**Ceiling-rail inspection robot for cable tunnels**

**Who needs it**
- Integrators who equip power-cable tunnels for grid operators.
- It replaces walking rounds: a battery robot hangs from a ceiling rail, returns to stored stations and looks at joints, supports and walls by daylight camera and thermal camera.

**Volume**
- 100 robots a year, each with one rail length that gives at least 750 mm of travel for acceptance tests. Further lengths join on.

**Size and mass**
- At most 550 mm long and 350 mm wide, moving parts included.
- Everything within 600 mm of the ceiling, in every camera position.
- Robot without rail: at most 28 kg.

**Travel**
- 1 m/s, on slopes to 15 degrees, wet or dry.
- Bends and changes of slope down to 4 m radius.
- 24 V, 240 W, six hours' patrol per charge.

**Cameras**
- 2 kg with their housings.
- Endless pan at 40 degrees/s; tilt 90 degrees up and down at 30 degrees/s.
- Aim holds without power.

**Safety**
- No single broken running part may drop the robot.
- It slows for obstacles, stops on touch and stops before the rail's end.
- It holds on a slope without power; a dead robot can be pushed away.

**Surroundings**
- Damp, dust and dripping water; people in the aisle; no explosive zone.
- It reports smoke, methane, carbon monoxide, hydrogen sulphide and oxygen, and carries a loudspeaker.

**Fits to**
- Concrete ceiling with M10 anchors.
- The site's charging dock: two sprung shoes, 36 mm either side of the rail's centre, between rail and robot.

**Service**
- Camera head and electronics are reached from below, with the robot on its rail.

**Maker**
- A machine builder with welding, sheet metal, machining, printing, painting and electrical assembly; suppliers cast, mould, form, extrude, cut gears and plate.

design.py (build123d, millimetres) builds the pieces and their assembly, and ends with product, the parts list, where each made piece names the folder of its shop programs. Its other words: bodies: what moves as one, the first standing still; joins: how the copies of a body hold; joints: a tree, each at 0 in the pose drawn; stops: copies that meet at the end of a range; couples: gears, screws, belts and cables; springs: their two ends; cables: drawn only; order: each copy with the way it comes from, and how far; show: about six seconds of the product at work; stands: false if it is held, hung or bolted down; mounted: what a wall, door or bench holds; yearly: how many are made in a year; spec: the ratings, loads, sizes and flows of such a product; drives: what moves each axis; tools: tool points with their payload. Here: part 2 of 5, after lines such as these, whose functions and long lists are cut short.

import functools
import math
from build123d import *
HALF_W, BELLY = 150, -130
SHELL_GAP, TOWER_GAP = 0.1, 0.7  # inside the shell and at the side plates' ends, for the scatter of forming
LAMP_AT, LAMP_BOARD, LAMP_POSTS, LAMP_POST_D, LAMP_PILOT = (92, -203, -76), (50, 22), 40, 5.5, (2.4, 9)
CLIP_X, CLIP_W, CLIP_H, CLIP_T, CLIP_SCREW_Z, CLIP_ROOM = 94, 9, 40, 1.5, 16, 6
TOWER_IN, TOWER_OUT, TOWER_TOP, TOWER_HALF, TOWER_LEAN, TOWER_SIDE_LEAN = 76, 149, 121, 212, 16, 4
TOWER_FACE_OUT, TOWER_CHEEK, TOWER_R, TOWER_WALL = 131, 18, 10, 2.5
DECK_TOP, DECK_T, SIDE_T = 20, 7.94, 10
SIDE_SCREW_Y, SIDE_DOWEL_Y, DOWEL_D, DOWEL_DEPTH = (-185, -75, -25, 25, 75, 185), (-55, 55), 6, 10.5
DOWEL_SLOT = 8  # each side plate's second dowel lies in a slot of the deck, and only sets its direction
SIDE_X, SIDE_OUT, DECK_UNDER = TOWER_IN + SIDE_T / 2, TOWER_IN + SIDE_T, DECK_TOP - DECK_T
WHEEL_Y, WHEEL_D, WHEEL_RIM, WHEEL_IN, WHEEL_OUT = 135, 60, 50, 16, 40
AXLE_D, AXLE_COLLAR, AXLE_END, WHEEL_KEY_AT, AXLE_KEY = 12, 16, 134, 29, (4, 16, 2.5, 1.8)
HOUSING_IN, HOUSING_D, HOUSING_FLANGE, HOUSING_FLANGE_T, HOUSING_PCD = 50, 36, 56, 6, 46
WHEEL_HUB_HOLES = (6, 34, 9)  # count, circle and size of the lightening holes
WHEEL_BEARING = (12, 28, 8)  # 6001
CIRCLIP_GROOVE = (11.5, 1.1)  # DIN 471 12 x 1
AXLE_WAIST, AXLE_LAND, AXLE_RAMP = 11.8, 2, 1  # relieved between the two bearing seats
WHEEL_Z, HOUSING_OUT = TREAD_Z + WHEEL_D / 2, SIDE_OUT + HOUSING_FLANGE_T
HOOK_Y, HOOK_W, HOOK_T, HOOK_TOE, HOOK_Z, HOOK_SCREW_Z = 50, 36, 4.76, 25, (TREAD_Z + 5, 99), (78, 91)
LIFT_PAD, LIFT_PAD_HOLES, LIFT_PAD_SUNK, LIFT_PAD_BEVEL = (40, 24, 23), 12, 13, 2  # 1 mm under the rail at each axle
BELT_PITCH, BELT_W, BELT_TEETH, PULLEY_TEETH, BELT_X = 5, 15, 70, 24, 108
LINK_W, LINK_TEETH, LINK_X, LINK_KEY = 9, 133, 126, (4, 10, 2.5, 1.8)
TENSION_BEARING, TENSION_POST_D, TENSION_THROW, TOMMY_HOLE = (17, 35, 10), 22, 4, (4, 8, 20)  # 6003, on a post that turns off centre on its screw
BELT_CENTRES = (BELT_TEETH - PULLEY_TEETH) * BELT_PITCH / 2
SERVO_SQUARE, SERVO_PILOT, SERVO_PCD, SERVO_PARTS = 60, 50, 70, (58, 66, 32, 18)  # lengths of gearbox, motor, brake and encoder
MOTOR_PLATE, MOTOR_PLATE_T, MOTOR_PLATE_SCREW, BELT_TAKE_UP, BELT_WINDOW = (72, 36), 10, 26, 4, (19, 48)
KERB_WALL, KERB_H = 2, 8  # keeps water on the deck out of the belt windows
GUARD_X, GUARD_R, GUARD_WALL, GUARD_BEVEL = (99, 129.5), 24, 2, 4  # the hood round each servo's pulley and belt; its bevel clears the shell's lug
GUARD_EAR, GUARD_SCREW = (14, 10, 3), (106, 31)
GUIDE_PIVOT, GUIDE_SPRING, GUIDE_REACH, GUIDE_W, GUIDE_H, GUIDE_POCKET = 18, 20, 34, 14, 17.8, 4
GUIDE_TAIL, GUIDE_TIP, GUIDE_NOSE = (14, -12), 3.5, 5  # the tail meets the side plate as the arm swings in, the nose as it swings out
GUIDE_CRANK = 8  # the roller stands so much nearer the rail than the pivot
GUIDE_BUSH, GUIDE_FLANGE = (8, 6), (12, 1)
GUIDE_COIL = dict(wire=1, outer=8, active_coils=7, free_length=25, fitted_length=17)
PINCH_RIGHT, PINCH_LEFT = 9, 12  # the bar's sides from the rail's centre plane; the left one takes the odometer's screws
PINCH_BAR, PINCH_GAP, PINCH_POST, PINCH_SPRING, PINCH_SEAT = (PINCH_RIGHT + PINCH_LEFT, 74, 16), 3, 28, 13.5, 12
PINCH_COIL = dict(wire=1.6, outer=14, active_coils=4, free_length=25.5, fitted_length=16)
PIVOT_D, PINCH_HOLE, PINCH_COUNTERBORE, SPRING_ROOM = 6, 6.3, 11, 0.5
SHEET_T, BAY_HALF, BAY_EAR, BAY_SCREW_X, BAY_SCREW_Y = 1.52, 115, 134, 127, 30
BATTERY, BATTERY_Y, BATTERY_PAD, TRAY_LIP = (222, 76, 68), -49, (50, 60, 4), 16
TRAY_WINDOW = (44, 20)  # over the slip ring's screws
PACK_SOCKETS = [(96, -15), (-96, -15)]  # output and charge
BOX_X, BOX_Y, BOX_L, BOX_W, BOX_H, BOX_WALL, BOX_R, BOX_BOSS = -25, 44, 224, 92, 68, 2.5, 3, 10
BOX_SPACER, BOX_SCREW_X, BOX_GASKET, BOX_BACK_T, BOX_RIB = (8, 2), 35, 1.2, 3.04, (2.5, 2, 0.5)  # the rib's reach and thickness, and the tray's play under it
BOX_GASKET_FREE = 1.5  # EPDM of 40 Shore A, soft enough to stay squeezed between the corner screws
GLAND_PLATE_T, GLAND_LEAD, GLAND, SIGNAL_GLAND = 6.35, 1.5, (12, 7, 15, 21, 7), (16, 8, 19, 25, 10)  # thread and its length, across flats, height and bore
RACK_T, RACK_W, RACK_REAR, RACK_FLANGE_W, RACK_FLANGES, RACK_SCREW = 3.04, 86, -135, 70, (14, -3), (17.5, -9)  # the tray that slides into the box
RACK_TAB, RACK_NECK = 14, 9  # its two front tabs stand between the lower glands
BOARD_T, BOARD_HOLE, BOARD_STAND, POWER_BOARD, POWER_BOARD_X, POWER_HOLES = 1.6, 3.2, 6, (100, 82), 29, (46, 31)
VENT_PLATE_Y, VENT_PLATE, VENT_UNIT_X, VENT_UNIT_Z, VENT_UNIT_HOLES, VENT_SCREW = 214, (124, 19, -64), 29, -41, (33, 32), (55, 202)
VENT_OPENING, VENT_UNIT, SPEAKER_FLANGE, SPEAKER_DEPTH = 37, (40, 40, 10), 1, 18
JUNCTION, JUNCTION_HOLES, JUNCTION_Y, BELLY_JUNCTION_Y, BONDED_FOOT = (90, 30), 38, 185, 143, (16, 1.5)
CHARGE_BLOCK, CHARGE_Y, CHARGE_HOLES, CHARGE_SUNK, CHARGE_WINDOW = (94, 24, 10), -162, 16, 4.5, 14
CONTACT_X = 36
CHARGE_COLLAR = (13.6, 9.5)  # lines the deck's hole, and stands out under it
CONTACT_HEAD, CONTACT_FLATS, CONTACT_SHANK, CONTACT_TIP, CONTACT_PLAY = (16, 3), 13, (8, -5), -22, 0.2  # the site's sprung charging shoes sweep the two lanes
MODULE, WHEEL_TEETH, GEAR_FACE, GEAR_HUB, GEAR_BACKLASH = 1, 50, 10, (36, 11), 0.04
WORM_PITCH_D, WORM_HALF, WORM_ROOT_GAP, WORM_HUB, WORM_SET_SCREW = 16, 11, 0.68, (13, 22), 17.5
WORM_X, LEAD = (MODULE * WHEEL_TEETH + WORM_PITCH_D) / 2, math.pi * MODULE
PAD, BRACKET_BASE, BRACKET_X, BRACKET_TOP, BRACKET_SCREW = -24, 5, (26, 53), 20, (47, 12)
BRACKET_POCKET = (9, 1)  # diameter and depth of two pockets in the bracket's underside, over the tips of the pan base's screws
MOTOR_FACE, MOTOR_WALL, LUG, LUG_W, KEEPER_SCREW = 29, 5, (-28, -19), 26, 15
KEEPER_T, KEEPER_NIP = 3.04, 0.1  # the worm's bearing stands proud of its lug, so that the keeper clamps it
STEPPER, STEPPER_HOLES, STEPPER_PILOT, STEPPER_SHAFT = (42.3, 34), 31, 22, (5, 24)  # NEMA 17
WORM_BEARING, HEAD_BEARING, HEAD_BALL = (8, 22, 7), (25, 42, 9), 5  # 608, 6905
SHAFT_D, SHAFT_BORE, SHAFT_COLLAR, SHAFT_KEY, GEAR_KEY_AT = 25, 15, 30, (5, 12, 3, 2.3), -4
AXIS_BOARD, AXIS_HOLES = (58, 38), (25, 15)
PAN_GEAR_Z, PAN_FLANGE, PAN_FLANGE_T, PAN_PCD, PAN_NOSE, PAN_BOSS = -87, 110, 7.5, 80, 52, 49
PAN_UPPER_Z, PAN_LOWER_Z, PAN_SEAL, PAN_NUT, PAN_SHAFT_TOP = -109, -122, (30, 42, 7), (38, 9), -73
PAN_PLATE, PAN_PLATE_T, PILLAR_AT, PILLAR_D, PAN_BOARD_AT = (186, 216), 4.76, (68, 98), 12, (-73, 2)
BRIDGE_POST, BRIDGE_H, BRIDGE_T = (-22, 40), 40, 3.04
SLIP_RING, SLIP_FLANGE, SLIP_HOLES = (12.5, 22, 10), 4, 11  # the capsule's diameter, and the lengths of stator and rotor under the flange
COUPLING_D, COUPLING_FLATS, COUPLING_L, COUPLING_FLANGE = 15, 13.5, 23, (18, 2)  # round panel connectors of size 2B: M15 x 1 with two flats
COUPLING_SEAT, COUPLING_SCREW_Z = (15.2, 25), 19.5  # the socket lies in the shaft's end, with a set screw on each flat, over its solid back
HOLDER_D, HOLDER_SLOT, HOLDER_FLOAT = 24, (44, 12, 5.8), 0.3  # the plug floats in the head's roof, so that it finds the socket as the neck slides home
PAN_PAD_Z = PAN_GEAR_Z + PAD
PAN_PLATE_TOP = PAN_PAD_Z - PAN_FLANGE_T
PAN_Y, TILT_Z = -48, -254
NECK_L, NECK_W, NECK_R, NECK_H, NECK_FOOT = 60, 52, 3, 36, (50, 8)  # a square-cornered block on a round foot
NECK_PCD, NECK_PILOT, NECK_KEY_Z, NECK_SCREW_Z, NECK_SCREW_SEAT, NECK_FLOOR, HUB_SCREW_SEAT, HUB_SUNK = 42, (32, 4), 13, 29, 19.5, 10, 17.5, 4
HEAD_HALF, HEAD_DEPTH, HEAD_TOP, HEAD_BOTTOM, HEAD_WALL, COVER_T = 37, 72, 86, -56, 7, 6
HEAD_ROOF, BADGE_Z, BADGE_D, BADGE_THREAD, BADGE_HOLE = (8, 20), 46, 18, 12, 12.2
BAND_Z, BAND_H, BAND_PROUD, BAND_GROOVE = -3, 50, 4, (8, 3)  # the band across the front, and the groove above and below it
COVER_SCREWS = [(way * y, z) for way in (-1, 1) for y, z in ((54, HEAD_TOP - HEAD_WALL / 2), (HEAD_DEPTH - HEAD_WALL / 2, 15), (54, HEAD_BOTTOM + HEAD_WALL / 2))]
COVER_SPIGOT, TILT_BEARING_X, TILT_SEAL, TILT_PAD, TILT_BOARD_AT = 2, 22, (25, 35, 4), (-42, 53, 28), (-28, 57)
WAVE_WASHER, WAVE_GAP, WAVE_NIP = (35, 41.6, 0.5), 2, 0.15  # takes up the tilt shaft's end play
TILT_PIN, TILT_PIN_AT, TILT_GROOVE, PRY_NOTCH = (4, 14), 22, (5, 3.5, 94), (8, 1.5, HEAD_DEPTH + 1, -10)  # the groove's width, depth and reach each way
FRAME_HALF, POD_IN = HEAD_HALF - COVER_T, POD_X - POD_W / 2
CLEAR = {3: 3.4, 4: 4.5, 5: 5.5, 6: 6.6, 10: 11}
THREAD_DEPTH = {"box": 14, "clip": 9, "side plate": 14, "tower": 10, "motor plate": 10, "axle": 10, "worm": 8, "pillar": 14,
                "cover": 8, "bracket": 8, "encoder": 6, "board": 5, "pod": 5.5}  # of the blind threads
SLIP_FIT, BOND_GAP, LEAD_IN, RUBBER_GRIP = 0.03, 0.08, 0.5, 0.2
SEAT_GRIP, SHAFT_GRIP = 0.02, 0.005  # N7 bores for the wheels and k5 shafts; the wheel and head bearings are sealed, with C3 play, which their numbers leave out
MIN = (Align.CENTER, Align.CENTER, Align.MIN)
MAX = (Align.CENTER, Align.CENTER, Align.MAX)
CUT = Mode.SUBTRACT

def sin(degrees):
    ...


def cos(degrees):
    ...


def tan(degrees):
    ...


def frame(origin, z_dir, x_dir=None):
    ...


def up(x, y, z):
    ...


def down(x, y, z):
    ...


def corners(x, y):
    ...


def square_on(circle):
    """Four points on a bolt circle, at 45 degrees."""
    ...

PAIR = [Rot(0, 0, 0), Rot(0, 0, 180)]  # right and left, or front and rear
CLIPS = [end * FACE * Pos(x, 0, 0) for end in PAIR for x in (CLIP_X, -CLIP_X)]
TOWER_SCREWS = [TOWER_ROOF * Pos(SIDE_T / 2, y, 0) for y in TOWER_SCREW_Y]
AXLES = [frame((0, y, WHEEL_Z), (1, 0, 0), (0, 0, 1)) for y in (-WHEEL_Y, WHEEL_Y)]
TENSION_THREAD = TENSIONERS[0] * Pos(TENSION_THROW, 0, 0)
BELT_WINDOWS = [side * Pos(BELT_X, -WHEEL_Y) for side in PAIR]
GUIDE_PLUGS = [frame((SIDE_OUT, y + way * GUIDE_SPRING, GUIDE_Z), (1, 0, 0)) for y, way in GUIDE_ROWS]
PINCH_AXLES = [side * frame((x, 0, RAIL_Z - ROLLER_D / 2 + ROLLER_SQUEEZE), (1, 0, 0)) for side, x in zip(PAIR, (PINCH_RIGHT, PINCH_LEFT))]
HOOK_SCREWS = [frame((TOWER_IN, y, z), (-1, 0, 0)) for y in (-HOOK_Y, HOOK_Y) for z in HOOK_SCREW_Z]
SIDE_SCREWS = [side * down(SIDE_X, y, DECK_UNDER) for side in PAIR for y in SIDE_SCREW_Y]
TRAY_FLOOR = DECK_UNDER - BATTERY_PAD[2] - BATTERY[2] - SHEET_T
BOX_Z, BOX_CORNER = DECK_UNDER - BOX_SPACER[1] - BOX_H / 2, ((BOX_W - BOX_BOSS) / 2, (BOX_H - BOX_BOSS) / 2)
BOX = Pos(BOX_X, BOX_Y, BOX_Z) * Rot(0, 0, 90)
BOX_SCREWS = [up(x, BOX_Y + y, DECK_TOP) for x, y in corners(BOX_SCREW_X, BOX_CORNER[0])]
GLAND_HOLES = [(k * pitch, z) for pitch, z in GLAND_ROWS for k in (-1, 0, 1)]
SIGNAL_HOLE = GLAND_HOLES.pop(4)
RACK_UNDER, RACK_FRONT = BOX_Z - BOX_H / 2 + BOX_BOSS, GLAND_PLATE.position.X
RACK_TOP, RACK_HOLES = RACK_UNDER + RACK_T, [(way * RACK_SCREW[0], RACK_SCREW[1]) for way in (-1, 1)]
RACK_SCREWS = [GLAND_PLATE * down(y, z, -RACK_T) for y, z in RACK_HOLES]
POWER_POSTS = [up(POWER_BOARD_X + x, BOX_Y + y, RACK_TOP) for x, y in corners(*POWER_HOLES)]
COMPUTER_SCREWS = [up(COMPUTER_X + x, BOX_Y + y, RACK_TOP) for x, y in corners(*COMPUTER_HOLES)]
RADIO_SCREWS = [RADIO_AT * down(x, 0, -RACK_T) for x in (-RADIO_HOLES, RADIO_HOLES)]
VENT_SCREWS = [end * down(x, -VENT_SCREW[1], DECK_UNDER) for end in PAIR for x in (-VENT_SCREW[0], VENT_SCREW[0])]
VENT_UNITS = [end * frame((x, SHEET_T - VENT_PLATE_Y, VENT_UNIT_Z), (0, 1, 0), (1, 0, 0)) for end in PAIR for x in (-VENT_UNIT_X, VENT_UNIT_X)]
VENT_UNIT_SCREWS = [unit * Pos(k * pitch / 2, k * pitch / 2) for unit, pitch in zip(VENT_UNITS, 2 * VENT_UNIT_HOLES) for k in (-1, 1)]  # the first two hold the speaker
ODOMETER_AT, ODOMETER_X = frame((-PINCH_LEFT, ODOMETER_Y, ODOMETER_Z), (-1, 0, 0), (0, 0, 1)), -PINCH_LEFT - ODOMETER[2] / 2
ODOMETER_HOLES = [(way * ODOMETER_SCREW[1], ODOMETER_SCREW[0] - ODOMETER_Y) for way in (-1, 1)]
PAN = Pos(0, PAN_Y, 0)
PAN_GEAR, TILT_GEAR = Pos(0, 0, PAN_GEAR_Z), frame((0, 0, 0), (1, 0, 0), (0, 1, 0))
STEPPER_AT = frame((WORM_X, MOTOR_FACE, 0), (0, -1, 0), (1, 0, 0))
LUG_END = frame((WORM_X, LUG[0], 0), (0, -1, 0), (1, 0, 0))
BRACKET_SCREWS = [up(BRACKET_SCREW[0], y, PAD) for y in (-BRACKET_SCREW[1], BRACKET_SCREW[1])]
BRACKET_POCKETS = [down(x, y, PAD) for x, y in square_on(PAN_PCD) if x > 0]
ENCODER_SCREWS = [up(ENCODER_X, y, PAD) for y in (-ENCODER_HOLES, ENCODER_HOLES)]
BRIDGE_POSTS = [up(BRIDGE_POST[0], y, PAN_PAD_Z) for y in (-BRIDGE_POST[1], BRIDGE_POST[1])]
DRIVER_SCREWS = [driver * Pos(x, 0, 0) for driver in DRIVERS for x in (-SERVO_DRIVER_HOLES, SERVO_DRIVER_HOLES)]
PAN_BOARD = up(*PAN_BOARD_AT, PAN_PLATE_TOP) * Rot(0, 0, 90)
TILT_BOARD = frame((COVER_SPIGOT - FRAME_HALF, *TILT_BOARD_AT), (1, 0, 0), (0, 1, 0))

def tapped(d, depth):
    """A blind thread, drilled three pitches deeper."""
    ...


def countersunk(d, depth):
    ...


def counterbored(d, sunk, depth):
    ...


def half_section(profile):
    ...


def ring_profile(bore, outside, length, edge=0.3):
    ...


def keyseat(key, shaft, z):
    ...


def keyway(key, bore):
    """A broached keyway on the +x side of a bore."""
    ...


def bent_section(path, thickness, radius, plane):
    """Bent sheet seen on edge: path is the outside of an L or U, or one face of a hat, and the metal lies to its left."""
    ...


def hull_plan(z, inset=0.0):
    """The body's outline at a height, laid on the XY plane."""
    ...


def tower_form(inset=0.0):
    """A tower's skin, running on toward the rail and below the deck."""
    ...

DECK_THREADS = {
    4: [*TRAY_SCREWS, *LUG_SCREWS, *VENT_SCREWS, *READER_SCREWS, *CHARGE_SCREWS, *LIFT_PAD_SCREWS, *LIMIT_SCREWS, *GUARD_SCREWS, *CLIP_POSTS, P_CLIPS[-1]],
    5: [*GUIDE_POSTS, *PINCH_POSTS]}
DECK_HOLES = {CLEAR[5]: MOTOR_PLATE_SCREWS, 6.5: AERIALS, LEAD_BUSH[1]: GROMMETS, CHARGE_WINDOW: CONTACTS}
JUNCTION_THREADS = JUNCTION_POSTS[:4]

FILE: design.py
DECK_DOWELS, DECK_SLOTS = ([side * up(SIDE_X, y, DECK_TOP) for side in PAIR] for y in SIDE_DOWEL_Y)
PILLAR_SCREWS = [up(x, y, DECK_TOP) for x, y in corners(*PILLAR_AT)]
DECK_COUNTERSINKS = {4: BOX_SCREWS, 5: SIDE_SCREWS, 6: PILLAR_SCREWS}
CLIP_THREADS = [clip * Pos(0, CLIP_SCREW_Z, 0) for clip in CLIPS]
HOUSING_SEATS = [axle * Pos(0, 0, SIDE_OUT) for axle in AXLES]
SIDE_THREADS, SIDE_DOWELS = ([down(SIDE_X, y, DECK_TOP) for y in row] for row in (SIDE_SCREW_Y, SIDE_DOWEL_Y))
TOWER_THREADS = [screw * Pos(0, 0, -TOWER_WALL) for screw in TOWER_SCREWS]


def dowel_slots():
    with BuildSketch(*DECK_SLOTS) as slots:
        SlotOverall(DOWEL_SLOT, DOWEL_D + SLIP_FIT, rotation=90)
    return slots.sketch


def make_deck():
    """Chassis and roof: it reaches over the shell's rim, so that drip water runs off outside."""
    with BuildPart() as deck:
        with BuildSketch(Plane.XY.offset(DECK_UNDER)):
            add(hull_plan(DECK_UNDER))
            with Locations(*BELT_WINDOWS):
                RectangleRounded(*BELT_WINDOW, 4, mode=CUT)
        extrude(amount=DECK_T, dir=(0, 0, 1))
        for d, places in {**DECK_THREADS, **DECK_HOLES, DOWEL_D + SLIP_FIT: DECK_DOWELS}.items():
            with Locations(*places):
                Hole(d / 2, DECK_T)
        extrude(dowel_slots(), amount=-DECK_T, mode=CUT)
        for d, places in DECK_COUNTERSINKS.items():
            with Locations(*places):
                countersunk(d, DECK_T)
        with Locations(*JUNCTION_THREADS):
            tapped(3, THREAD_DEPTH["board"])
        with Locations(*CLIP_THREADS):
            tapped(3, THREAD_DEPTH["clip"])
    return deck.part


def make_belt_kerb():
    with BuildPart() as kerb:
        with BuildSketch():
            RectangleRounded(*BELT_WINDOW, 4)
            offset(amount=KERB_WALL)
            RectangleRounded(*BELT_WINDOW, 4, mode=CUT)
        extrude(amount=KERB_H)
    return kerb.part


def make_belt_guard():
    """A hood under the deck, open only toward the motor plate, that keeps the looms out of belt and pulley."""
    (inner, outer), (ear_l, ear_w, ear_t) = GUARD_X, GUARD_EAR
    low, half = WHEEL_Z - BELT_CENTRES - BELT_TAKE_UP / 2, GUARD_R + GUARD_WALL
    with BuildPart() as guard:
        with BuildSketch(Plane.XY.offset(DECK_UNDER - ear_t)):
            Polygon((inner, -half - ear_w), (inner + ear_l, -half - ear_w), (inner + ear_l + ear_w, -half), (inner + ear_l + ear_w, half),
                    (inner + ear_l, half + ear_w), (inner, half + ear_w), align=None)
        extrude(amount=ear_t)
        for r, end, mode in ((half, outer, Mode.ADD), (GUARD_R, outer - GUARD_WALL, CUT)):
            with BuildSketch(Plane.YZ.offset(inner)), Locations((0, low)):
                Circle(r)
                Rectangle(2 * r, DECK_UNDER - low, align=(Align.CENTER, Align.MIN))
            extrude(amount=end - inner, mode=mode)
        split(bisect_by=Plane((outer - GUARD_BEVEL, 0, DECK_UNDER), z_dir=(1, 0, 1)), keep=Keep.BOTTOM)
        with Locations((GUARD_SCREW[0], 0, DECK_UNDER)), GridLocations(0, 2 * GUARD_SCREW[1], 1, 2):
            Hole(CLEAR[4] / 2, ear_t)
    return guard.part


def make_lift_pad():
    """Meets the rail's underside when a hit pitches the carriage, before the pinch bar bottoms."""
    with BuildPart() as pad:
        with BuildSketch():
            RectangleRounded(*LIFT_PAD[:2], 5)
        extrude(amount=LIFT_PAD[2])
        chamfer(pad.edges().group_by(Axis.Z)[-1], LIFT_PAD_BEVEL)
        with Locations((0, 0, LIFT_PAD[2])), GridLocations(2 * LIFT_PAD_HOLES, 0, 2, 1):
            counterbored(4, LIFT_PAD_SUNK, LIFT_PAD[2])
    return pad.part


def make_side_plate():
    """Closes the tower toward the rail and carries two wheel stations."""
    room = Pos(0, 0, TOWER_GAP - 0.1) * tower_form(TOWER_WALL + TOWER_GAP)  # the cover's roof lies on the plate
    inside = split(split(room, Plane.XY.offset(DECK_TOP)), Plane.YZ.offset(SIDE_OUT)).faces().sort_by(Axis.X)[0]
    with BuildPart() as plate:
        extrude(inside, amount=SIDE_T, dir=(-1, 0, 0))
        with Locations(*HOUSING_SEATS):
            Hole(HOUSING_D / 2, SIDE_T)
            with Locations(*square_on(HOUSING_PCD)):
                Hole(2, SIDE_T)
        with Locations(*GUIDE_PLUGS):
            Hole(5, SIDE_T)
        with Locations(*HOOK_SCREWS, TENSION_THREAD):
            Hole(2.5, SIDE_T)
        with Locations(*SIDE_THREADS):
            tapped(5, THREAD_DEPTH["side plate"])
        with Locations(*SIDE_DOWELS):
            Hole((DOWEL_D - SEAT_GRIP) / 2, DOWEL_DEPTH)
        with Locations(*TOWER_THREADS):
            tapped(4, THREAD_DEPTH["tower"])
    return plate.part


def make_hook():
    """Reaches over the rail's flange, clear of it on a crest, and catches the robot after 5 mm if a wheel fails."""
    with BuildPart() as hook:
        extrude(bent_section([(HOOK_TOE, HOOK_Z[0]), (TOWER_IN, HOOK_Z[0]), (TOWER_IN, HOOK_Z[1])], HOOK_T, 6, Plane.XZ), amount=HOOK_W / 2, both=True)
        fillet(hook.edges().filter_by(Axis.Z).group_by(Axis.X)[0], 5)
        with Locations(*[frame((TOWER_IN, 0, z), (1, 0, 0)) for z in HOOK_SCREW_Z]):
            Hole(CLEAR[5] / 2, HOOK_T)
    return hook.part


MOTOR_PLATE_TOP = DECK_UNDER - WHEEL_Z + BELT_CENTRES
MOTOR_PLATE_THREADS = [frame((MOTOR_PLATE_TOP, y, MOTOR_PLATE_T / 2), (1, 0, 0)) for y in (-MOTOR_PLATE_SCREW, MOTOR_PLATE_SCREW)]


def make_motor_plate():
    """In the servo's frame; the slots let it drop to tighten the belt."""
    with BuildPart() as plate:
        with BuildSketch() as outline:
            with Locations((MOTOR_PLATE_TOP, 0)):
                Rectangle(MOTOR_PLATE_TOP + MOTOR_PLATE[1], MOTOR_PLATE[0], align=(Align.MAX, Align.CENTER))
            fillet(outline.vertices().group_by(Axis.X)[0], 8)
            SlotCenterToCenter(BELT_TAKE_UP, SERVO_PILOT + 0.2, mode=CUT)
            with Locations(*square_on(SERVO_PCD)):
                SlotCenterToCenter(BELT_TAKE_UP, CLEAR[5], mode=CUT)
        extrude(amount=MOTOR_PLATE_T)
        with Locations(*MOTOR_PLATE_THREADS):
            tapped(5, THREAD_DEPTH["motor plate"])
    return plate.part


# ---- Wheel station; z runs outward from the rail's centre plane
WHEEL_SEAT = WHEEL_BEARING[1] - SEAT_GRIP
BEARING_HOUSING = [
    (WHEEL_SEAT, HOUSING_IN, LEAD_IN), (HOUSING_D - SLIP_FIT, HOUSING_IN, 1), (HOUSING_D - SLIP_FIT, SIDE_OUT), (HOUSING_FLANGE, SIDE_OUT, LEAD_IN),
    (HOUSING_FLANGE, HOUSING_OUT, LEAD_IN), (WHEEL_SEAT, HOUSING_OUT, LEAD_IN), (WHEEL_SEAT, HOUSING_OUT - WHEEL_BEARING[2]),
    (25, HOUSING_OUT - WHEEL_BEARING[2]), (25, HOUSING_IN + WHEEL_BEARING[2]), (WHEEL_SEAT, HOUSING_IN + WHEEL_BEARING[2])]
AXLE = [
    (0, WHEEL_IN + 0.5), (AXLE_D - SLIP_FIT, WHEEL_IN + 0.5, LEAD_IN), (AXLE_D - SLIP_FIT, WHEEL_OUT), (AXLE_COLLAR, WHEEL_OUT, 0.3), (AXLE_COLLAR, HOUSING_IN, 0.3),
    (AXLE_D + SHAFT_GRIP, HOUSING_IN), (AXLE_D + SHAFT_GRIP, HOUSING_OUT + 0.3), (AXLE_D - SLIP_FIT, HOUSING_OUT + 0.8), (AXLE_D - SLIP_FIT, AXLE_END, LEAD_IN), (0, AXLE_END)]
WHEEL_HUB = ring_profile(AXLE_D, WHEEL_RIM, WHEEL_OUT - WHEEL_IN, LEAD_IN)
SPACER_IN, SPACER_OUT = HOUSING_IN + WHEEL_BEARING[2], HOUSING_OUT - WHEEL_BEARING[2]
AXLE_SPACER = ring_profile(AXLE_D + 0.2, AXLE_COLLAR, SPACER_OUT - SPACER_IN)
AXLE_RELIEF = [(AXLE_D + 0.2, SPACER_OUT - AXLE_LAND), (AXLE_WAIST, SPACER_OUT - AXLE_LAND - AXLE_RAMP), (AXLE_WAIST, SPACER_IN + AXLE_LAND + AXLE_RAMP), (AXLE_D + 0.2, SPACER_IN + AXLE_LAND)]


def make_bearing_housing():
    with BuildPart() as housing:
        revolve(half_section(BEARING_HOUSING))
        with Locations((0, 0, HOUSING_OUT)):
            with Locations(*square_on(HOUSING_PCD)):
                Hole(CLEAR[4] / 2, HOUSING_FLANGE_T)
    return housing.part


def make_axle_spacer():
    """As long as the housing's shoulder. It passes the force that presses the axle in from inner ring to inner ring, and none of it through the balls."""
    with BuildPart() as spacer:
        revolve(half_section(AXLE_SPACER))
    return spacer.part


def make_idler_axle():
    with BuildPart() as axle:
        revolve(half_section(AXLE))
        revolve(half_section(AXLE_RELIEF), mode=CUT)
        with BuildSketch(Plane.XY.offset(HOUSING_OUT)):
            Circle(AXLE_D)
            Circle(CIRCLIP_GROOVE[0] / 2, mode=CUT)
        extrude(amount=CIRCLIP_GROOVE[1], mode=CUT)
        with Locations(down(0, 0, AXLE[0][1])):
            tapped(5, THREAD_DEPTH["axle"])
        keyseat(AXLE_KEY, AXLE_D, WHEEL_KEY_AT)
        keyseat(LINK_KEY, AXLE_D, LINK_X)
    return axle.part


def make_drive_axle():
    with BuildPart() as axle:
        add(make_idler_axle())
        keyseat(AXLE_KEY, AXLE_D, BELT_X)
    return axle.part


def make_wheel_hub():
    count, circle, d = WHEEL_HUB_HOLES
    with BuildPart() as hub:
        revolve(half_section(WHEEL_HUB))
        keyway(AXLE_KEY, AXLE_D)
        with PolarLocations(circle / 2, count, start_angle=30):
            Hole(d / 2)
    return hub.part


def make_tyre():
    """Urethane, moulded onto the hub."""
    width = WHEEL_OUT - WHEEL_IN - LEAD_IN
    with BuildPart() as tyre:
        revolve(half_section([(WHEEL_RIM, LEAD_IN), (WHEEL_D, LEAD_IN, 1.5), (WHEEL_D, width, 1.5), (WHEEL_RIM, width)]))
    return tyre.part


TENSION_SHOULDER = LINK_X - TENSION_BEARING[2] / 2 - SIDE_OUT
TENSION_END = TENSION_SHOULDER + TENSION_BEARING[2] + 0.1
TENSION_POST = [
    (0, 0), (TENSION_POST_D, 0, LEAD_IN), (TENSION_POST_D, TENSION_SHOULDER, 0.3), (TENSION_BEARING[0] + SHAFT_GRIP, TENSION_SHOULDER),
    (TENSION_BEARING[0] + SHAFT_GRIP, TENSION_END, 0.3), (0, TENSION_END)]
TENSION_HOLE, TOMMY = up(TENSION_THROW, 0, TENSION_END), frame((-TENSION_POST_D / 2, 0, TOMMY_HOLE[2]), (-1, 0, 0))


def make_tension_post():
    """Turned on its screw with a tommy bar until the link belt is tight, then clamped; the screw's washer laps the bearing's inner ring."""
    with BuildPart() as post:
        revolve(half_section(TENSION_POST))
        with Locations(TENSION_HOLE):
            Hole(CLEAR[5] / 2)
        with Locations(TOMMY):
            Hole(TOMMY_HOLE[0] / 2, TOMMY_HOLE[1])
    return post.part


GUIDE_BORE = GUIDE_BUSH[0] - SEAT_GRIP
GUIDE_SEAT = frame((GUIDE_W / 2, GUIDE_SPRING, 0), (1, 0, 0))
PINCH_THREAD = Pos(0, 0, -DECK_TOP) * PINCH_AXLES[0]
ODOMETER_THREADS = [Pos(0, 0, -DECK_TOP) * ODOMETER_AT * Pos(x, y) for x, y in ODOMETER_HOLES]


def make_guide_arm():
    """Alike top and bottom, so that it serves ahead of a wheel and behind it."""
    half, lean = GUIDE_W / 2, math.degrees(math.atan2(GUIDE_TAIL[1], GUIDE_TAIL[0]))
    spread = math.degrees(math.acos((half - GUIDE_TIP) / math.hypot(*GUIDE_TAIL)))
    flanks = [(0, 0, half, 1), (0, 0, half, -1), (*GUIDE_TAIL, GUIDE_TIP, -1), (*GUIDE_TAIL, GUIDE_TIP, 1)]
    with BuildPart() as arm:
        with BuildSketch() as outline:
            Circle(half)
            Rectangle(GUIDE_W, GUIDE_REACH, align=(Align.CENTER, Align.MIN))
            with Locations((-GUIDE_CRANK, GUIDE_REACH), (GUIDE_NOSE, GUIDE_REACH)):
                Circle(half)
            with Locations((-GUIDE_CRANK, GUIDE_REACH)):
                Rectangle(GUIDE_CRANK + GUIDE_NOSE, half, align=Align.MIN)
            Polygon(*[(x + r * cos(lean + way * spread), y + r * sin(lean + way * spread)) for x, y, r, way in flanks], align=None)
            with Locations(GUIDE_TAIL):
                Circle(GUIDE_TIP)
            fillet([v for v in outline.vertices() if abs(v.X - half) < 0.01 or (abs(v.X + half) < 0.01 and GUIDE_SPRING < v.Y < GUIDE_REACH)], GUIDE_TIP)
            Circle(GUIDE_BORE / 2, mode=CUT)
            with Locations((-GUIDE_CRANK, GUIDE_REACH)):
                Circle(2.5, mode=CUT)
        extrude(amount=GUIDE_H / 2, both=True)
        with Locations(GUIDE_SEAT):
            Hole((GUIDE_COIL["outer"] + SPRING_ROOM) / 2, GUIDE_POCKET)
    return arm.part


def make_pinch_bar():
    """Slides on two shoulder screws, 3 mm down and 4 mm up; z = 0 is the deck."""
    with BuildPart() as bar:
        with BuildSketch(Plane.XY.offset(PINCH_GAP)), Locations(((PINCH_RIGHT - PINCH_LEFT) / 2, 0)):
            RectangleRounded(*PINCH_BAR[:2], 5)
        extrude(amount=PINCH_BAR[2])
        with Locations((0, 0, PINCH_GAP + PINCH_BAR[2])), GridLocations(0, 2 * PINCH_POST, 1, 2):
            CounterBoreHole(PINCH_HOLE / 2, PINCH_COUNTERBORE / 2, PINCH_GAP + PINCH_BAR[2] - PINCH_SEAT)
        with GridLocations(0, 2 * PINCH_SPRING, 1, 2):
            Cylinder((PINCH_COIL["outer"] + SPRING_ROOM) / 2, PINCH_COIL["fitted_length"], align=MIN, mode=CUT)
        with Locations(PINCH_THREAD):
            Hole(2.5)
        with Locations(*ODOMETER_THREADS):
            tapped(3, THREAD_DEPTH["encoder"])
    return bar.part


def coil(spring):
    with BuildPart() as tube:
        Cylinder(spring["outer"] / 2, spring["fitted_length"], align=MIN)
        Hole(spring["outer"] / 2 - spring["wire"])
    return tube.part


def make_guide_spring():
    return coil(GUIDE_COIL)


def make_pinch_spring():
    return coil(PINCH_COIL)


# ---- Under the deck
def make_battery_tray():
    """A sheet pan with two ears for the deck and two plain lips; its corners are relieved."""
    half, ear, relief = BATTERY[1] / 2 + SHEET_T + 1, DECK_UNDER - SHEET_T, 2 + SHEET_T + 0.5
    hat = [(-BAY_EAR, ear), (-BAY_HALF, ear), (-BAY_HALF, TRAY_FLOOR), (BAY_HALF, TRAY_FLOOR), (BAY_HALF, ear), (BAY_EAR, ear)]
    lips = [(-half, TRAY_FLOOR + TRAY_LIP), (-half, TRAY_FLOOR), (half, TRAY_FLOOR), (half, TRAY_FLOOR + TRAY_LIP)]
    with BuildPart() as tray:
        extrude(bent_section(hat, SHEET_T, 2, Plane.XZ), amount=half - relief, both=True)
        extrude(bent_section(lips, SHEET_T, 2, Plane.YZ), amount=BAY_HALF - relief, both=True)
        with Locations(*[(x, y, DECK_UNDER) for x, y in corners(BAY_SCREW_X, BAY_SCREW_Y)]):
            Hole(CLEAR[4] / 2, SHEET_T)
        with Locations(*[down(x, y, TRAY_FLOOR) for x, y in PACK_SOCKETS]):
            Hole(9, SHEET_T)
        with BuildSketch(up(0, PAN_Y - BATTERY_Y, TRAY_FLOOR)):
            SlotOverall(*TRAY_WINDOW)
        extrude(amount=SHEET_T, mode=CUT)
    return tray.part


def make_battery_pad():
    with BuildPart() as pad:
        with BuildSketch():
            RectangleRounded(*BATTERY_PAD[:2], 4)
        extrude(amount=1.5 * BATTERY_PAD[2])  # squeezed by a third
    return pad.part


def box_room():
    """The inside of the box, with a screw boss in each corner."""
    with BuildSketch() as room:
        Rectangle(BOX_W - 2 * BOX_WALL, BOX_H - 2 * BOX_WALL)
        with Locations(*corners(BOX_W / 2, BOX_H / 2)):
            RectangleRounded(2 * BOX_BOSS, 2 * BOX_BOSS, 1, mode=CUT)
    return room.sketch


def box_section():
    """The tray slides on the lower bosses, under two ribs."""
    reach, thick, play = BOX_RIB
    with BuildSketch() as section:
        RectangleRounded(BOX_W, BOX_H, BOX_R)
        add(box_room(), mode=CUT)
        with Locations((0, RACK_TOP - BOX_Z + play + thick / 2)), GridLocations(BOX_W - 2 * BOX_WALL - reach, 0, 2, 1):
            Rectangle(reach, thick)
    return section.sketch


BOX_THREADS = [BOX.inverse() * screw * Pos(0, 0, -DECK_T - BOX_SPACER[1]) for screw in BOX_SCREWS]


def make_electronics_box():
    """An extruded tube along y."""
    with BuildPart() as box:
        with BuildSketch(Plane.XZ):
            add(box_section())
        extrude(amount=BOX_L / 2, both=True)
        with Locations(*[frame((x, way * BOX_L / 2, z), (0, way, 0)) for way in (-1, 1) for x, z in corners(*BOX_CORNER)]):
            tapped(4, THREAD_DEPTH["box"])
        with Locations(*BOX_THREADS):
            Hole(2, BOX_BOSS + 1)
    return box.part

def box_end():
    with BuildSketch() as end:
        RectangleRounded(BOX_W, BOX_H, BOX_R)
        with Locations(*corners(*BOX_CORNER)):
            Circle(CLEAR[4] / 2, mode=CUT)
    return end.sketch


def make_box_gasket():
    with BuildPart() as gasket:
        with BuildSketch():
            add(box_end())
            add(box_room(), mode=CUT)
        extrude(amount=BOX_GASKET_FREE)  # squeezed by a fifth
    return gasket.part


def make_box_back():
    with BuildPart() as back:
        extrude(box_end(), amount=BOX_BACK_T)
    return back.part


def make_gland_plate():
    with BuildPart() as plate:
        extrude(box_end(), amount=GLAND_PLATE_T)
        for d, holes in ((GLAND[0], GLAND_HOLES), (SIGNAL_GLAND[0], [SIGNAL_HOLE]), (3, RACK_HOLES)):
            with Locations(*holes):
                Hole(d / 2)
    return plate.part


def make_electronics_tray():
    """Carries board, computer and radio. With the gland plate it is wired on the bench, and slides into the box as one."""
    rear, front = (BOX_Z + top for top in RACK_FLANGES)
    path = [(RACK_REAR, rear), (RACK_REAR, RACK_UNDER), (RACK_FRONT, RACK_UNDER), (RACK_FRONT, front)]
    with BuildPart() as tray:
        extrude(bent_section(path, RACK_T, 4, Plane.XZ.offset(-BOX_Y)), amount=RACK_FLANGE_W / 2, both=True)
        with BuildSketch(Plane.XY.offset(RACK_UNDER)), Locations((RACK_FRONT, BOX_Y)):
            Rectangle(2 * RACK_NECK, RACK_W)
            with GridLocations(0, 2 * RACK_SCREW[0], 1, 2):
                Rectangle(2 * RACK_NECK, RACK_TAB, mode=CUT)
        extrude(amount=BOX_H, mode=CUT)
        with BuildSketch(Plane.XY.offset(RACK_UNDER)), Locations(((RACK_REAR + RACK_FRONT) / 2, BOX_Y)):
            RectangleRounded(RACK_FRONT - RACK_REAR - 2 * RACK_NECK, RACK_W, 3)
        extrude(amount=RACK_T)
        with Locations(*POWER_POSTS, *COMPUTER_SCREWS):
            Hole(1.5, RACK_T)
        with Locations(*RACK_SCREWS, *RADIO_SCREWS):
            Hole(CLEAR[3] / 2, RACK_T)
    return tray.part


def make_vent_bracket():
    """Holds two 40 mm units behind the vents."""
    width, flange, bottom = VENT_PLATE
    with BuildPart() as bracket:
        extrude(bent_section([(flange - VENT_PLATE_Y, DECK_UNDER), (-VENT_PLATE_Y, DECK_UNDER), (-VENT_PLATE_Y, bottom)], SHEET_T, 2, Plane.YZ), amount=width / 2, both=True)
        fillet(bracket.edges().filter_by(Axis.Y).group_by(Axis.Z)[0], 4)
        with Locations(*VENT_SCREWS[:2]):
            Hole(CLEAR[4] / 2, SHEET_T)
        with Locations(*VENT_UNITS[:2]):
            Hole(VENT_OPENING / 2, SHEET_T)
        with Locations(*VENT_UNIT_SCREWS[:4]):
            Hole(CLEAR[3] / 2, SHEET_T)
    return bracket.part


CONTACT_BORE = (5 + CONTACT_PLAY, CONTACT_SHANK[0] + CONTACT_PLAY, CHARGE_BLOCK[2] - CONTACT_SHANK[1] + 0.5)


def make_charge_block():
    """Two collars take the contacts through the deck, so that nothing live comes near it."""
    hole, shank, deep = CONTACT_BORE
    with BuildPart() as block:
        with BuildSketch():
            RectangleRounded(*CHARGE_BLOCK[:2], 6)
        extrude(amount=CHARGE_BLOCK[2])
        with GridLocations(2 * CONTACT_X, 0, 2, 1):
            Cylinder(CHARGE_COLLAR[0] / 2, CHARGE_COLLAR[1], align=MAX)
        with Locations((0, 0, CHARGE_BLOCK[2])):
            with GridLocations(2 * CONTACT_X, 0, 2, 1):
                CounterBoreHole(hole / 2, shank / 2, deep)
            with GridLocations(2 * CHARGE_HOLES, 0, 2, 1):
                counterbored(4, CHARGE_SUNK, CHARGE_BLOCK[2])
    return block.part


CONTACT = [
    (0, CONTACT_TIP), (5, CONTACT_TIP, 0.6), (5, CONTACT_SHANK[1]), (*CONTACT_SHANK, 0.3), (CONTACT_SHANK[0], CHARGE_BLOCK[2]), (CONTACT_HEAD[0], CHARGE_BLOCK[2], 0.3),
    (CONTACT_HEAD[0], CHARGE_BLOCK[2] + CONTACT_HEAD[1], 1.5), (0, CHARGE_BLOCK[2] + CONTACT_HEAD[1])]


def make_charge_contact():
    """A spanner holds its head by two flats, while the lead's terminal is clamped between two nuts on its stud."""
    with BuildPart() as contact:
        revolve(half_section(CONTACT))
        Box(CONTACT_FLATS, 2 * CONTACT_HEAD[0], -4 * CONTACT_TIP, mode=Mode.INTERSECT)
    return contact.part


def bare_board(size, holes):
    with BuildPart() as board:
        with BuildSketch():
            Rectangle(*size)
            with Locations(*holes):
                Circle(BOARD_HOLE / 2, mode=CUT)
        extrude(amount=BOARD_T)
    return board.part


def make_power_board():
    return bare_board(POWER_BOARD, corners(*POWER_HOLES))


JUNCTION_EYES = [(-JUNCTION_HOLES, 0), (JUNCTION_HOLES, 0)]


def make_junction():
    return bare_board(JUNCTION, JUNCTION_EYES)


def make_axis_board():
    return bare_board(AXIS_BOARD, corners(*AXIS_HOLES))


LAMP_HOLES = [(-LAMP_POSTS / 2, 0), (LAMP_POSTS / 2, 0)]


def make_lamp_board():
    return bare_board(LAMP_BOARD, LAMP_HOLES)


# ---- Worm drive
WORM_END = LUG[0] - KEEPER_NIP
WORM_OUTSIDE, WORM_SEAT = WORM_PITCH_D + 2 * MODULE, WORM_END + WORM_BEARING[2]
WORM_BLANK = [
    (0, WORM_END + 0.3), (WORM_BEARING[0] + SHAFT_GRIP, WORM_END + 0.3, LEAD_IN), (WORM_BEARING[0] + SHAFT_GRIP, WORM_SEAT), (WORM_HUB[0] - 1.5, WORM_SEAT, 0.3), (WORM_HUB[0] - 1.5, -WORM_HALF - 1),
    (WORM_OUTSIDE, -WORM_HALF + 1), (WORM_OUTSIDE, WORM_HALF - 1), (WORM_HUB[0], WORM_HALF + 0.5), (WORM_HUB[0], WORM_HUB[1], 0.3), (0, WORM_HUB[1])]
PILOT_BORE, WORM_SHOULDER, WORM_BEARING_SEAT = STEPPER_PILOT + 0.2, WORM_BEARING[1] - 3, WORM_BEARING[1] + 0.01  # H7, under a keeper
WORM_THREAD = frame((0, WORM_HUB[0] / 2, WORM_SET_SCREW), (0, 1, 0))
WORM_BORE = WORM_HUB[1] - MOTOR_FACE + STEPPER_SHAFT[1] + 1
HELIX = math.degrees(math.atan(MODULE / WORM_PITCH_D))
GEAR_BLANK = [
    (SHAFT_D, -GEAR_HUB[1], LEAD_IN), (GEAR_HUB[0], -GEAR_HUB[1], LEAD_IN), (GEAR_HUB[0], -GEAR_FACE / 2), (MODULE * (WHEEL_TEETH + 2), -GEAR_FACE / 2),
    (MODULE * (WHEEL_TEETH + 2), GEAR_FACE / 2), (SHAFT_D, GEAR_FACE / 2, LEAD_IN)]


def make_worm():
    """One start, right-handed, 20 degree flanks."""
    root, over = WORM_PITCH_D / 2 - 1.25 * MODULE, WORM_OUTSIDE / 2 + 0.2
    mouth = WORM_ROOT_GAP / 2 + (over - root) * tan(20)
    with BuildSketch(Plane.XZ) as gap:
        Polygon((root, -WORM_ROOT_GAP / 2), (over, -mouth), (over, mouth), (root, WORM_ROOT_GAP / 2), align=None)
    turn = sweep(gap.sketch, Helix(LEAD, LEAD, root), is_frenet=True)
    with BuildPart() as worm:
        revolve(half_section(WORM_BLANK))
        for k in range(-5, 5):
            add(Pos(0, 0, k * LEAD) * turn, mode=CUT)
        with Locations((0, 0, WORM_HUB[1])):
            CounterBoreHole(STEPPER_SHAFT[0] / 2 - 0.1, STEPPER_SHAFT[0] / 2, WORM_BORE, WORM_BORE + 1)
        with Locations(down(0, 0, WORM_BLANK[0][1])):
            tapped(4, THREAD_DEPTH["worm"])
        with Locations(WORM_THREAD):
            Hole(1.5, WORM_HUB[0] / 2)
    return worm.part


def gear_outline():
    """Involute teeth with a tooth on +x."""
    pitch = MODULE * WHEEL_TEETH / 2
    base, radii = pitch * cos(20), (pitch - 1.25 * MODULE, pitch, pitch + MODULE)

    def involute(r):
        return math.degrees(math.tan(math.acos(base / r)) - math.acos(base / r))

    def flank(tooth, side):
        half = [math.degrees((LEAD - 2 * GEAR_BACKLASH) / 4 / pitch) + involute(pitch) - involute(r) for r in radii]
        return [(r * cos(tooth * 360 / WHEEL_TEETH + side * a), r * sin(tooth * 360 / WHEEL_TEETH + side * a)) for r, a in zip(radii, half)]

    edges = []
    for tooth in range(WHEEL_TEETH):
        rise, fall = flank(tooth, -1), flank(tooth, 1)
        edges += [Edge.make_three_point_arc(*rise), Edge.make_line(rise[2], fall[2]), Edge.make_three_point_arc(*fall[::-1]), Edge.make_line(fall[0], flank(tooth + 1, -1)[0])]
    return Wire(edges)


def make_worm_wheel():
    """Hobbed straight through, without a throat"""
    twist, outline = math.degrees(GEAR_FACE * tan(HELIX) / (MODULE * WHEEL_TEETH)), gear_outline()
    with BuildPart() as wheel:
        add(Solid.make_loft([Pos(0, 0, way * GEAR_FACE / 2) * Rot(0, 0, way * twist) * outline for way in (-1, 1)], ruled=True))
        Cylinder(GEAR_HUB[0] / 2, GEAR_HUB[1], align=MAX)
        Hole(SHAFT_D / 2)
        rims = wheel.edges().filter_by(GeomType.CIRCLE).filter_by(lambda e: e.is_closed).group_by(Axis.Z)
        chamfer(rims[0] + rims[-1], LEAD_IN)
        keyway(SHAFT_KEY, SHAFT_D)
    return wheel.part


def make_worm_bracket():
    """Carries the stepper at one end and the worm's thrust bearing at the other; it slides on its screws to set the backlash."""
    half = STEPPER[0] / 2 - 1
    with BuildPart() as bracket:
        with BuildSketch(Plane.XY.offset(PAD)):  # foot
            with Locations((BRACKET_X[0], LUG[0])):
                Rectangle(BRACKET_X[1] - BRACKET_X[0], MOTOR_FACE - LUG[0], align=Align.MIN)
        extrude(amount=BRACKET_BASE)
        with BuildSketch(Plane.XY.offset(PAD)):  # motor wall and bearing lug
            with Locations((BRACKET_X[1], MOTOR_FACE)):
                Rectangle(BRACKET_X[1] - WORM_X + half, MOTOR_WALL, align=Align.MAX)
            with Locations((WORM_X, LUG[0])):
                Rectangle(LUG_W, LUG[1] - LUG[0], align=(Align.CENTER, Align.MIN))
        extrude(amount=BRACKET_TOP - PAD)
        fillet([e for e in bracket.edges().filter_by(Axis.Z) if abs(e.center().X - BRACKET_X[0]) < 0.01], 3.5)
        with Locations(STEPPER_AT * Pos(0, 0, MOTOR_WALL)):
            Hole(PILOT_BORE / 2, MOTOR_WALL)
            with GridLocations(STEPPER_HOLES, STEPPER_HOLES, 2, 2):
                Cylinder(CLEAR[3] / 2, MOTOR_WALL, align=MAX, mode=CUT)
        with Locations(LUG_END):
            CounterBoreHole(WORM_SHOULDER / 2, WORM_BEARING_SEAT / 2, WORM_BEARING[2] - KEEPER_NIP, LUG[1] - LUG[0])
            with GridLocations(0, 2 * KEEPER_SCREW, 1, 2):
                Hole(1.5, LUG[1] - LUG[0])
        with Locations(*BRACKET_SCREWS):
            Hole(CLEAR[4] / 2, BRACKET_BASE)
        with Locations(*BRACKET_POCKETS):
            Hole(BRACKET_POCKET[0] / 2, BRACKET_POCKET[1])
    return bracket.part


def make_bearing_keeper():
    with BuildPart() as keeper:
        with BuildSketch():
            RectangleRounded(LUG_W, 2 * KEEPER_SCREW + 9, 8)
            Circle(WORM_SHOULDER / 2 - 0.5, mode=CUT)
            with GridLocations(0, 2 * KEEPER_SCREW, 1, 2):
                Circle(CLEAR[3] / 2, mode=CUT)
        extrude(amount=KEEPER_T)
    return keeper.part


# ---- Pan axis
NECK_Z = TILT_Z + HEAD_TOP
PAN_BOSS_TOP, PAN_WHEEL_TOP = PAN_UPPER_Z + HEAD_BEARING[2], PAN_GEAR_Z + GEAR_FACE / 2
HEAD_SEAT, SHAFT_SEAT, SHAFT_END = HEAD_BEARING[1] + 0.01, SHAFT_D + SHAFT_GRIP, SHAFT_D - SLIP_FIT  # the standing outer rings slide in, H7
PILLAR = [(0, 0), (PILLAR_D, 0, LEAD_IN), (PILLAR_D, DECK_UNDER - PAN_PLATE_TOP, LEAD_IN), (0, DECK_UNDER - PAN_PLATE_TOP)]
PAN_BASE = [
    (HEAD_SEAT, BELLY, 1), (PAN_NOSE, BELLY, 1), (PAN_NOSE, PAN_PLATE_TOP), (PAN_FLANGE, PAN_PLATE_TOP, LEAD_IN), (PAN_FLANGE, PAN_PAD_Z, LEAD_IN), (PAN_BOSS, PAN_PAD_Z),
    (PAN_BOSS, PAN_BOSS_TOP, LEAD_IN), (HEAD_SEAT, PAN_BOSS_TOP, LEAD_IN), (HEAD_SEAT, PAN_UPPER_Z), (38, PAN_UPPER_Z),
    (38, PAN_LOWER_Z + HEAD_BEARING[2]), (HEAD_SEAT, PAN_LOWER_Z + HEAD_BEARING[2])]
PAN_SHAFT = [
    (COUPLING_SEAT[0], NECK_Z, LEAD_IN), (SHAFT_END, NECK_Z, LEAD_IN), (SHAFT_END, NECK_Z + NECK_H), (SHAFT_COLLAR, NECK_Z + NECK_H, LEAD_IN), (SHAFT_COLLAR, PAN_LOWER_Z, LEAD_IN),
    (SHAFT_SEAT, PAN_LOWER_Z), (SHAFT_SEAT, PAN_WHEEL_TOP - 1.5), (SHAFT_D, PAN_WHEEL_TOP), (SHAFT_D, PAN_SHAFT_TOP, 1), (SHAFT_BORE, PAN_SHAFT_TOP, LEAD_IN),
    (SHAFT_BORE, NECK_Z + COUPLING_SEAT[1] + 1), (COUPLING_SEAT[0], NECK_Z + COUPLING_SEAT[1])]
PAN_RELIEF = (22.7, PAN_WHEEL_TOP - 2, 3.15)  # diameter, start and width of the M25 x 1.5 thread's relief
PAN_SPACER = ring_profile(SHAFT_D + 0.1, SHAFT_COLLAR, PAN_GEAR_Z - GEAR_HUB[1] - PAN_BOSS_TOP, 0.1)
BEARING_SPACER = ring_profile(SHAFT_D + 0.1, SHAFT_COLLAR, PAN_UPPER_Z - PAN_LOWER_Z - HEAD_BEARING[2], 0.1)
NECK_SCREWS = [frame((0, 0, NECK_SCREW_Z), (0, way, 0)) for way in (1, -1)]
COUPLING_SCREWS = [frame((0, 0, NECK_Z + COUPLING_SCREW_Z), (0, way, 0)) for way in (1, -1)]


def make_pillar():
    with BuildPart() as pillar:
        revolve(half_section(PILLAR))
        with Locations(down(0, 0, 0), up(0, 0, PILLAR[-1][1])):
            tapped(6, THREAD_DEPTH["pillar"])
    return pillar.part


def make_pan_plate():
    with BuildPart() as plate:
        with BuildSketch(Plane.XY.offset(PAN_PLATE_TOP)):
            RectangleRounded(*PAN_PLATE, 16)
            with Locations(PAN):
                Circle(PAN_NOSE / 2 + 0.25, mode=CUT)
            with Locations(*corners(*PILLAR_AT), *[(x, PAN_Y + y) for x, y in square_on(PAN_PCD)]):
                Circle(CLEAR[6] / 2, mode=CUT)
        extrude(amount=-PAN_PLATE_T)
        with Locations(*DRIVER_SCREWS):
            Hole(2, PAN_PLATE_T)
        with Locations(PAN_BOARD), Locations(*corners(*AXIS_HOLES)):
            Hole(1.5, PAN_PLATE_T)
    return plate.part


def make_pan_base():
    with BuildPart() as base:
        revolve(half_section(PAN_BASE))
        with Locations(*[(x, y, PAN_PAD_Z) for x, y in square_on(PAN_PCD)]):
            Hole(3, PAN_FLANGE_T)
        with Locations(*[PAN_GEAR * screw for screw in BRACKET_SCREWS]):
            Hole(2, PAN_FLANGE_T)
        with Locations(*[PAN_GEAR * screw for screw in ENCODER_SCREWS], *BRIDGE_POSTS):
            Hole(1.5, PAN_FLANGE_T)
    return base.part


def make_pan_shaft():
    """Both keys lie on +x; the leads run down its bore to the socket in its end."""
    with BuildPart() as shaft:
        revolve(half_section(PAN_SHAFT))
        with BuildSketch(Plane.XY.offset(PAN_RELIEF[1])):
            Circle(SHAFT_D)
            Circle(PAN_RELIEF[0] / 2, mode=CUT)
        extrude(amount=PAN_RELIEF[2], mode=CUT)
        keyseat(SHAFT_KEY, SHAFT_D, PAN_GEAR_Z + GEAR_KEY_AT)
        keyseat(SHAFT_KEY, SHAFT_D, NECK_Z + NECK_KEY_Z)
        with Locations(frame((0, 0, NECK_Z + NECK_SCREW_Z), (0, 1, 0))):
            Hole(2.5)
        with Locations(COUPLING_SCREWS[0]):
            Hole(2)
    return shaft.part


def make_pan_spacer():
    with BuildPart() as spacer:
        revolve(half_section(PAN_SPACER))
    return spacer.part


def make_bearing_spacer():
    """As wide as the base's shoulder, so that the nut clamps the inner rings and not the balls."""
    with BuildPart() as spacer:
        revolve(half_section(BEARING_SPACER))
    return spacer.part


def make_slip_ring_bridge():
    with BuildPart() as bridge:
        with BuildSketch():
            with Locations((BRIDGE_POST[0], 0)):
                SlotCenterToCenter(2 * BRIDGE_POST[1], 14, rotation=90)
            with Locations((BRIDGE_POST[0] / 2 + 5, 0)):
                RectangleRounded(22 - BRIDGE_POST[0], 24, 4)
            Circle(SHAFT_BORE / 2 + 0.25, mode=CUT)
            with Locations(*[(BRIDGE_POST[0], way * BRIDGE_POST[1]) for way in (-1, 1)]):
                Circle(CLEAR[3] / 2, mode=CUT)
        extrude(amount=BRIDGE_T)
        with GridLocations(2 * SLIP_HOLES, 0, 2, 1):
            Hole(1.5)
    return bridge.part


def make_neck():
    """Keyed to the pan shaft; two radial screws carry the head."""
    with BuildPart() as neck:
        with BuildSketch(Plane.XY.offset(NECK_FOOT[1])):
            RectangleRounded(NECK_L, NECK_W, NECK_R)
        extrude(amount=NECK_H - NECK_FOOT[1])
        Cylinder(NECK_FOOT[0] / 2, NECK_FOOT[1], align=MIN)
        Cylinder((NECK_PILOT[0] - SLIP_FIT) / 2, NECK_PILOT[1], align=MAX)
        Hole(SHAFT_D / 2)
        chamfer(neck.edges().group_by(Axis.Z)[0] + neck.edges().group_by(Axis.Z)[-1], LEAD_IN)
        keyway(SHAFT_KEY, SHAFT_D)
        with Locations(*[(x, y, NECK_H) for x, y in square_on(NECK_PCD)]):
            counterbored(4, NECK_H - NECK_FLOOR, NECK_H)
        with Locations(*[screw * Pos(0, 0, NECK_W / 2) for screw in NECK_SCREWS]):
            counterbored(5, NECK_W / 2 - NECK_SCREW_SEAT, NECK_W / 2 - 10)
    return neck.part


# ---- Head housing
TILT_SHOULDER, TILT_OPENING = TILT_BEARING_X + HEAD_BEARING[2], SHAFT_D + 2
TILT_SEAL_END = TILT_SHOULDER + TILT_SEAL[2] + 0.5
TILT_MOUTHS = {-1: TILT_BEARING_X, 1: TILT_BEARING_X - WAVE_GAP}  # of the two bearing seats; the plain cover's also holds the wave washer
BADGE = frame((0, -HEAD_DEPTH, BADGE_Z), (0, -1, 0))


def head_outline(inset=0.0):
    """Seen along the tilt axis: a flat underside, upright ends and a bevelled roof."""
    rear = [(HEAD_DEPTH, HEAD_BOTTOM), (HEAD_DEPTH, HEAD_TOP - HEAD_ROOF[1]), (HEAD_DEPTH - HEAD_ROOF[0], HEAD_TOP)]
    with BuildSketch() as outline:
        Polygon(*rear, *[(-y, z) for y, z in rear[::-1]], align=None)
        if inset:
            offset(amount=-inset, kind=Kind.INTERSECTION)
        fillet(outline.vertices(), 2 * HEAD_WALL - inset if inset else 3)
    return outline.sketch


def banded_outline():
    with BuildSketch() as outline:
        add(head_outline())
        with Locations((-HEAD_DEPTH, BAND_Z)):
            Rectangle(2 * BAND_PROUD, BAND_H)
    return outline.sketch


def band_grooves():
    """Their floors; they run out at both sides of the frame."""
    width, deep = BAND_GROOVE
    with BuildSketch(Plane.XZ.offset(HEAD_DEPTH - deep)) as grooves:
        with Locations((0, BAND_Z)), GridLocations(0, BAND_H + width, 1, 2):
            SlotCenterToCenter(2 * HEAD_HALF, width)
    return grooves.sketch


def holder_slot():
    with BuildSketch(Plane.XY.offset(HEAD_TOP)) as slot:
        SlotOverall(*HOLDER_SLOT[:2], rotation=90)
    return slot.sketch


def make_plug_holder():
    """Its ears lie in the slot of the head's roof, where the neck's pilot shuts them in."""
    with BuildSketch() as hole:
        Circle(COUPLING_D / 2 + 0.1)
        Rectangle(HOLDER_D, COUPLING_FLATS + 0.2, mode=Mode.INTERSECT)
    with BuildPart() as holder:
        with BuildSketch():
            SlotOverall(*[size - 2 * HOLDER_FLOAT for size in HOLDER_SLOT[:2]])
            Circle(HOLDER_D / 2)
            add(hole.sketch, mode=CUT)
        extrude(amount=SHEET_T)
    return holder.part


def make_head_frame():
    with BuildPart() as housing:
        with BuildSketch(Plane.YZ):
            add(banded_outline())
            add(head_outline(HEAD_WALL), mode=CUT)
        extrude(amount=FRAME_HALF, both=True)
        extrude(band_grooves(), amount=BAND_GROOVE[1], mode=CUT)
        chamfer([edge for face in housing.faces().filter_by(Axis.X) for edge in face.inner_wires()[0].edges()], LEAD_IN)
        with Locations(*[frame((way * FRAME_HALF, y, z), (way, 0, 0)) for way in (-1, 1) for y, z in COVER_SCREWS]):
            tapped(3, THREAD_DEPTH["cover"])
        with Locations((0, 0, HEAD_TOP)):
            CounterSinkHole(NECK_PILOT[0] / 2, NECK_PILOT[0] / 2 + LEAD_IN, HEAD_WALL + 1, 90)
            with Locations(*square_on(NECK_PCD)):
                Hole(2, HEAD_WALL + 1)
        extrude(holder_slot(), amount=-HOLDER_SLOT[2], mode=CUT)
        with Locations(BADGE):
            Hole(BADGE_HOLE / 2, HEAD_WALL + 1)
    return housing.part


def pry_notch(way):
    return frame((way * FRAME_HALF, *PRY_NOTCH[2:]), (-way, 0, 0))


def side_cover(way):
    """Closes the frame on a spigot, and holds a bearing and a lip seal. A notch at the back takes a blade to lift it off."""
    mouth = TILT_MOUTHS[way]
    with BuildPart() as cover:
        with BuildSketch(Plane.YZ.offset(way * FRAME_HALF)):
            add(head_outline())
        extrude(amount=way * COVER_T)
        chamfer(cover.faces().sort_by(Axis.X)[::way][-1].edges(), LEAD_IN)
        with BuildSketch(Plane.YZ.offset(way * FRAME_HALF)):
            add(head_outline(HEAD_WALL + 0.05))
        extrude(amount=-way * COVER_SPIGOT)
        chamfer(cover.faces().sort_by(Axis.X)[::way][0].edges(), LEAD_IN)
        with Locations(frame((way * mouth, 0, 0), (-way, 0, 0))):
            Cylinder(PAN_BOSS / 2, FRAME_HALF - mouth, align=MAX)
            CounterSinkHole(HEAD_SEAT / 2, HEAD_SEAT / 2 + LEAD_IN, TILT_SHOULDER - mouth, 90)
        with Locations(frame((way * TILT_SHOULDER, 0, 0), (-way, 0, 0))):
            CounterSinkHole(TILT_SEAL[1] / 2, TILT_SEAL[1] / 2 + LEAD_IN, TILT_SEAL_END - TILT_SHOULDER, 90)
            Hole(TILT_OPENING / 2)
        with Locations(*[frame((way * HEAD_HALF, y, z), (way, 0, 0)) for y, z in COVER_SCREWS]):
            Hole(CLEAR[3] / 2, COVER_T)
        with Locations(pry_notch(way)):
            Hole(PRY_NOTCH[0] / 2, PRY_NOTCH[1])
    return cover.part


def tilt_groove():
    width, _, reach = TILT_GROOVE
    with BuildSketch(Plane.YZ.offset(HEAD_HALF)) as groove:
        with BuildLine() as middle:
            CenterArc((0, 0), TILT_PIN_AT, 90 - reach, 2 * reach)
        SlotArc(middle.edge(), width)
    return groove.sketch


def make_plain_cover():
    """The ends of its groove stop the hub's pin 5 degrees past the tilt's range."""
    with BuildPart() as cover:
        add(side_cover(1))
        extrude(tilt_groove(), amount=TILT_GROOVE[1], dir=(-1, 0, 0), mode=CUT)
    return cover.part


def make_drive_cover():
    """With a pad for the worm bracket and the encoder, and threads for the axis board."""
    front, rear, half = TILT_PAD
    with BuildPart() as cover:
        add(side_cover(-1))
        with BuildSketch(Plane.YZ.offset(PAD)):
            with Locations(((front + rear) / 2, 0)):
                RectangleRounded(rear - front, 2 * half, 8)
            Circle(PAN_BOSS / 2 - 1, mode=CUT)
        extrude(amount=-PAD - FRAME_HALF)
        with Locations(*[TILT_GEAR * screw for screw in BRACKET_SCREWS]):
            tapped(4, THREAD_DEPTH["bracket"])
        with Locations(*[TILT_GEAR * screw for screw in ENCODER_SCREWS]):
            tapped(3, THREAD_DEPTH["encoder"])
        with Locations(TILT_BOARD), Locations(*corners(*AXIS_HOLES)):
            tapped(3, THREAD_DEPTH["board"])
    return cover.part
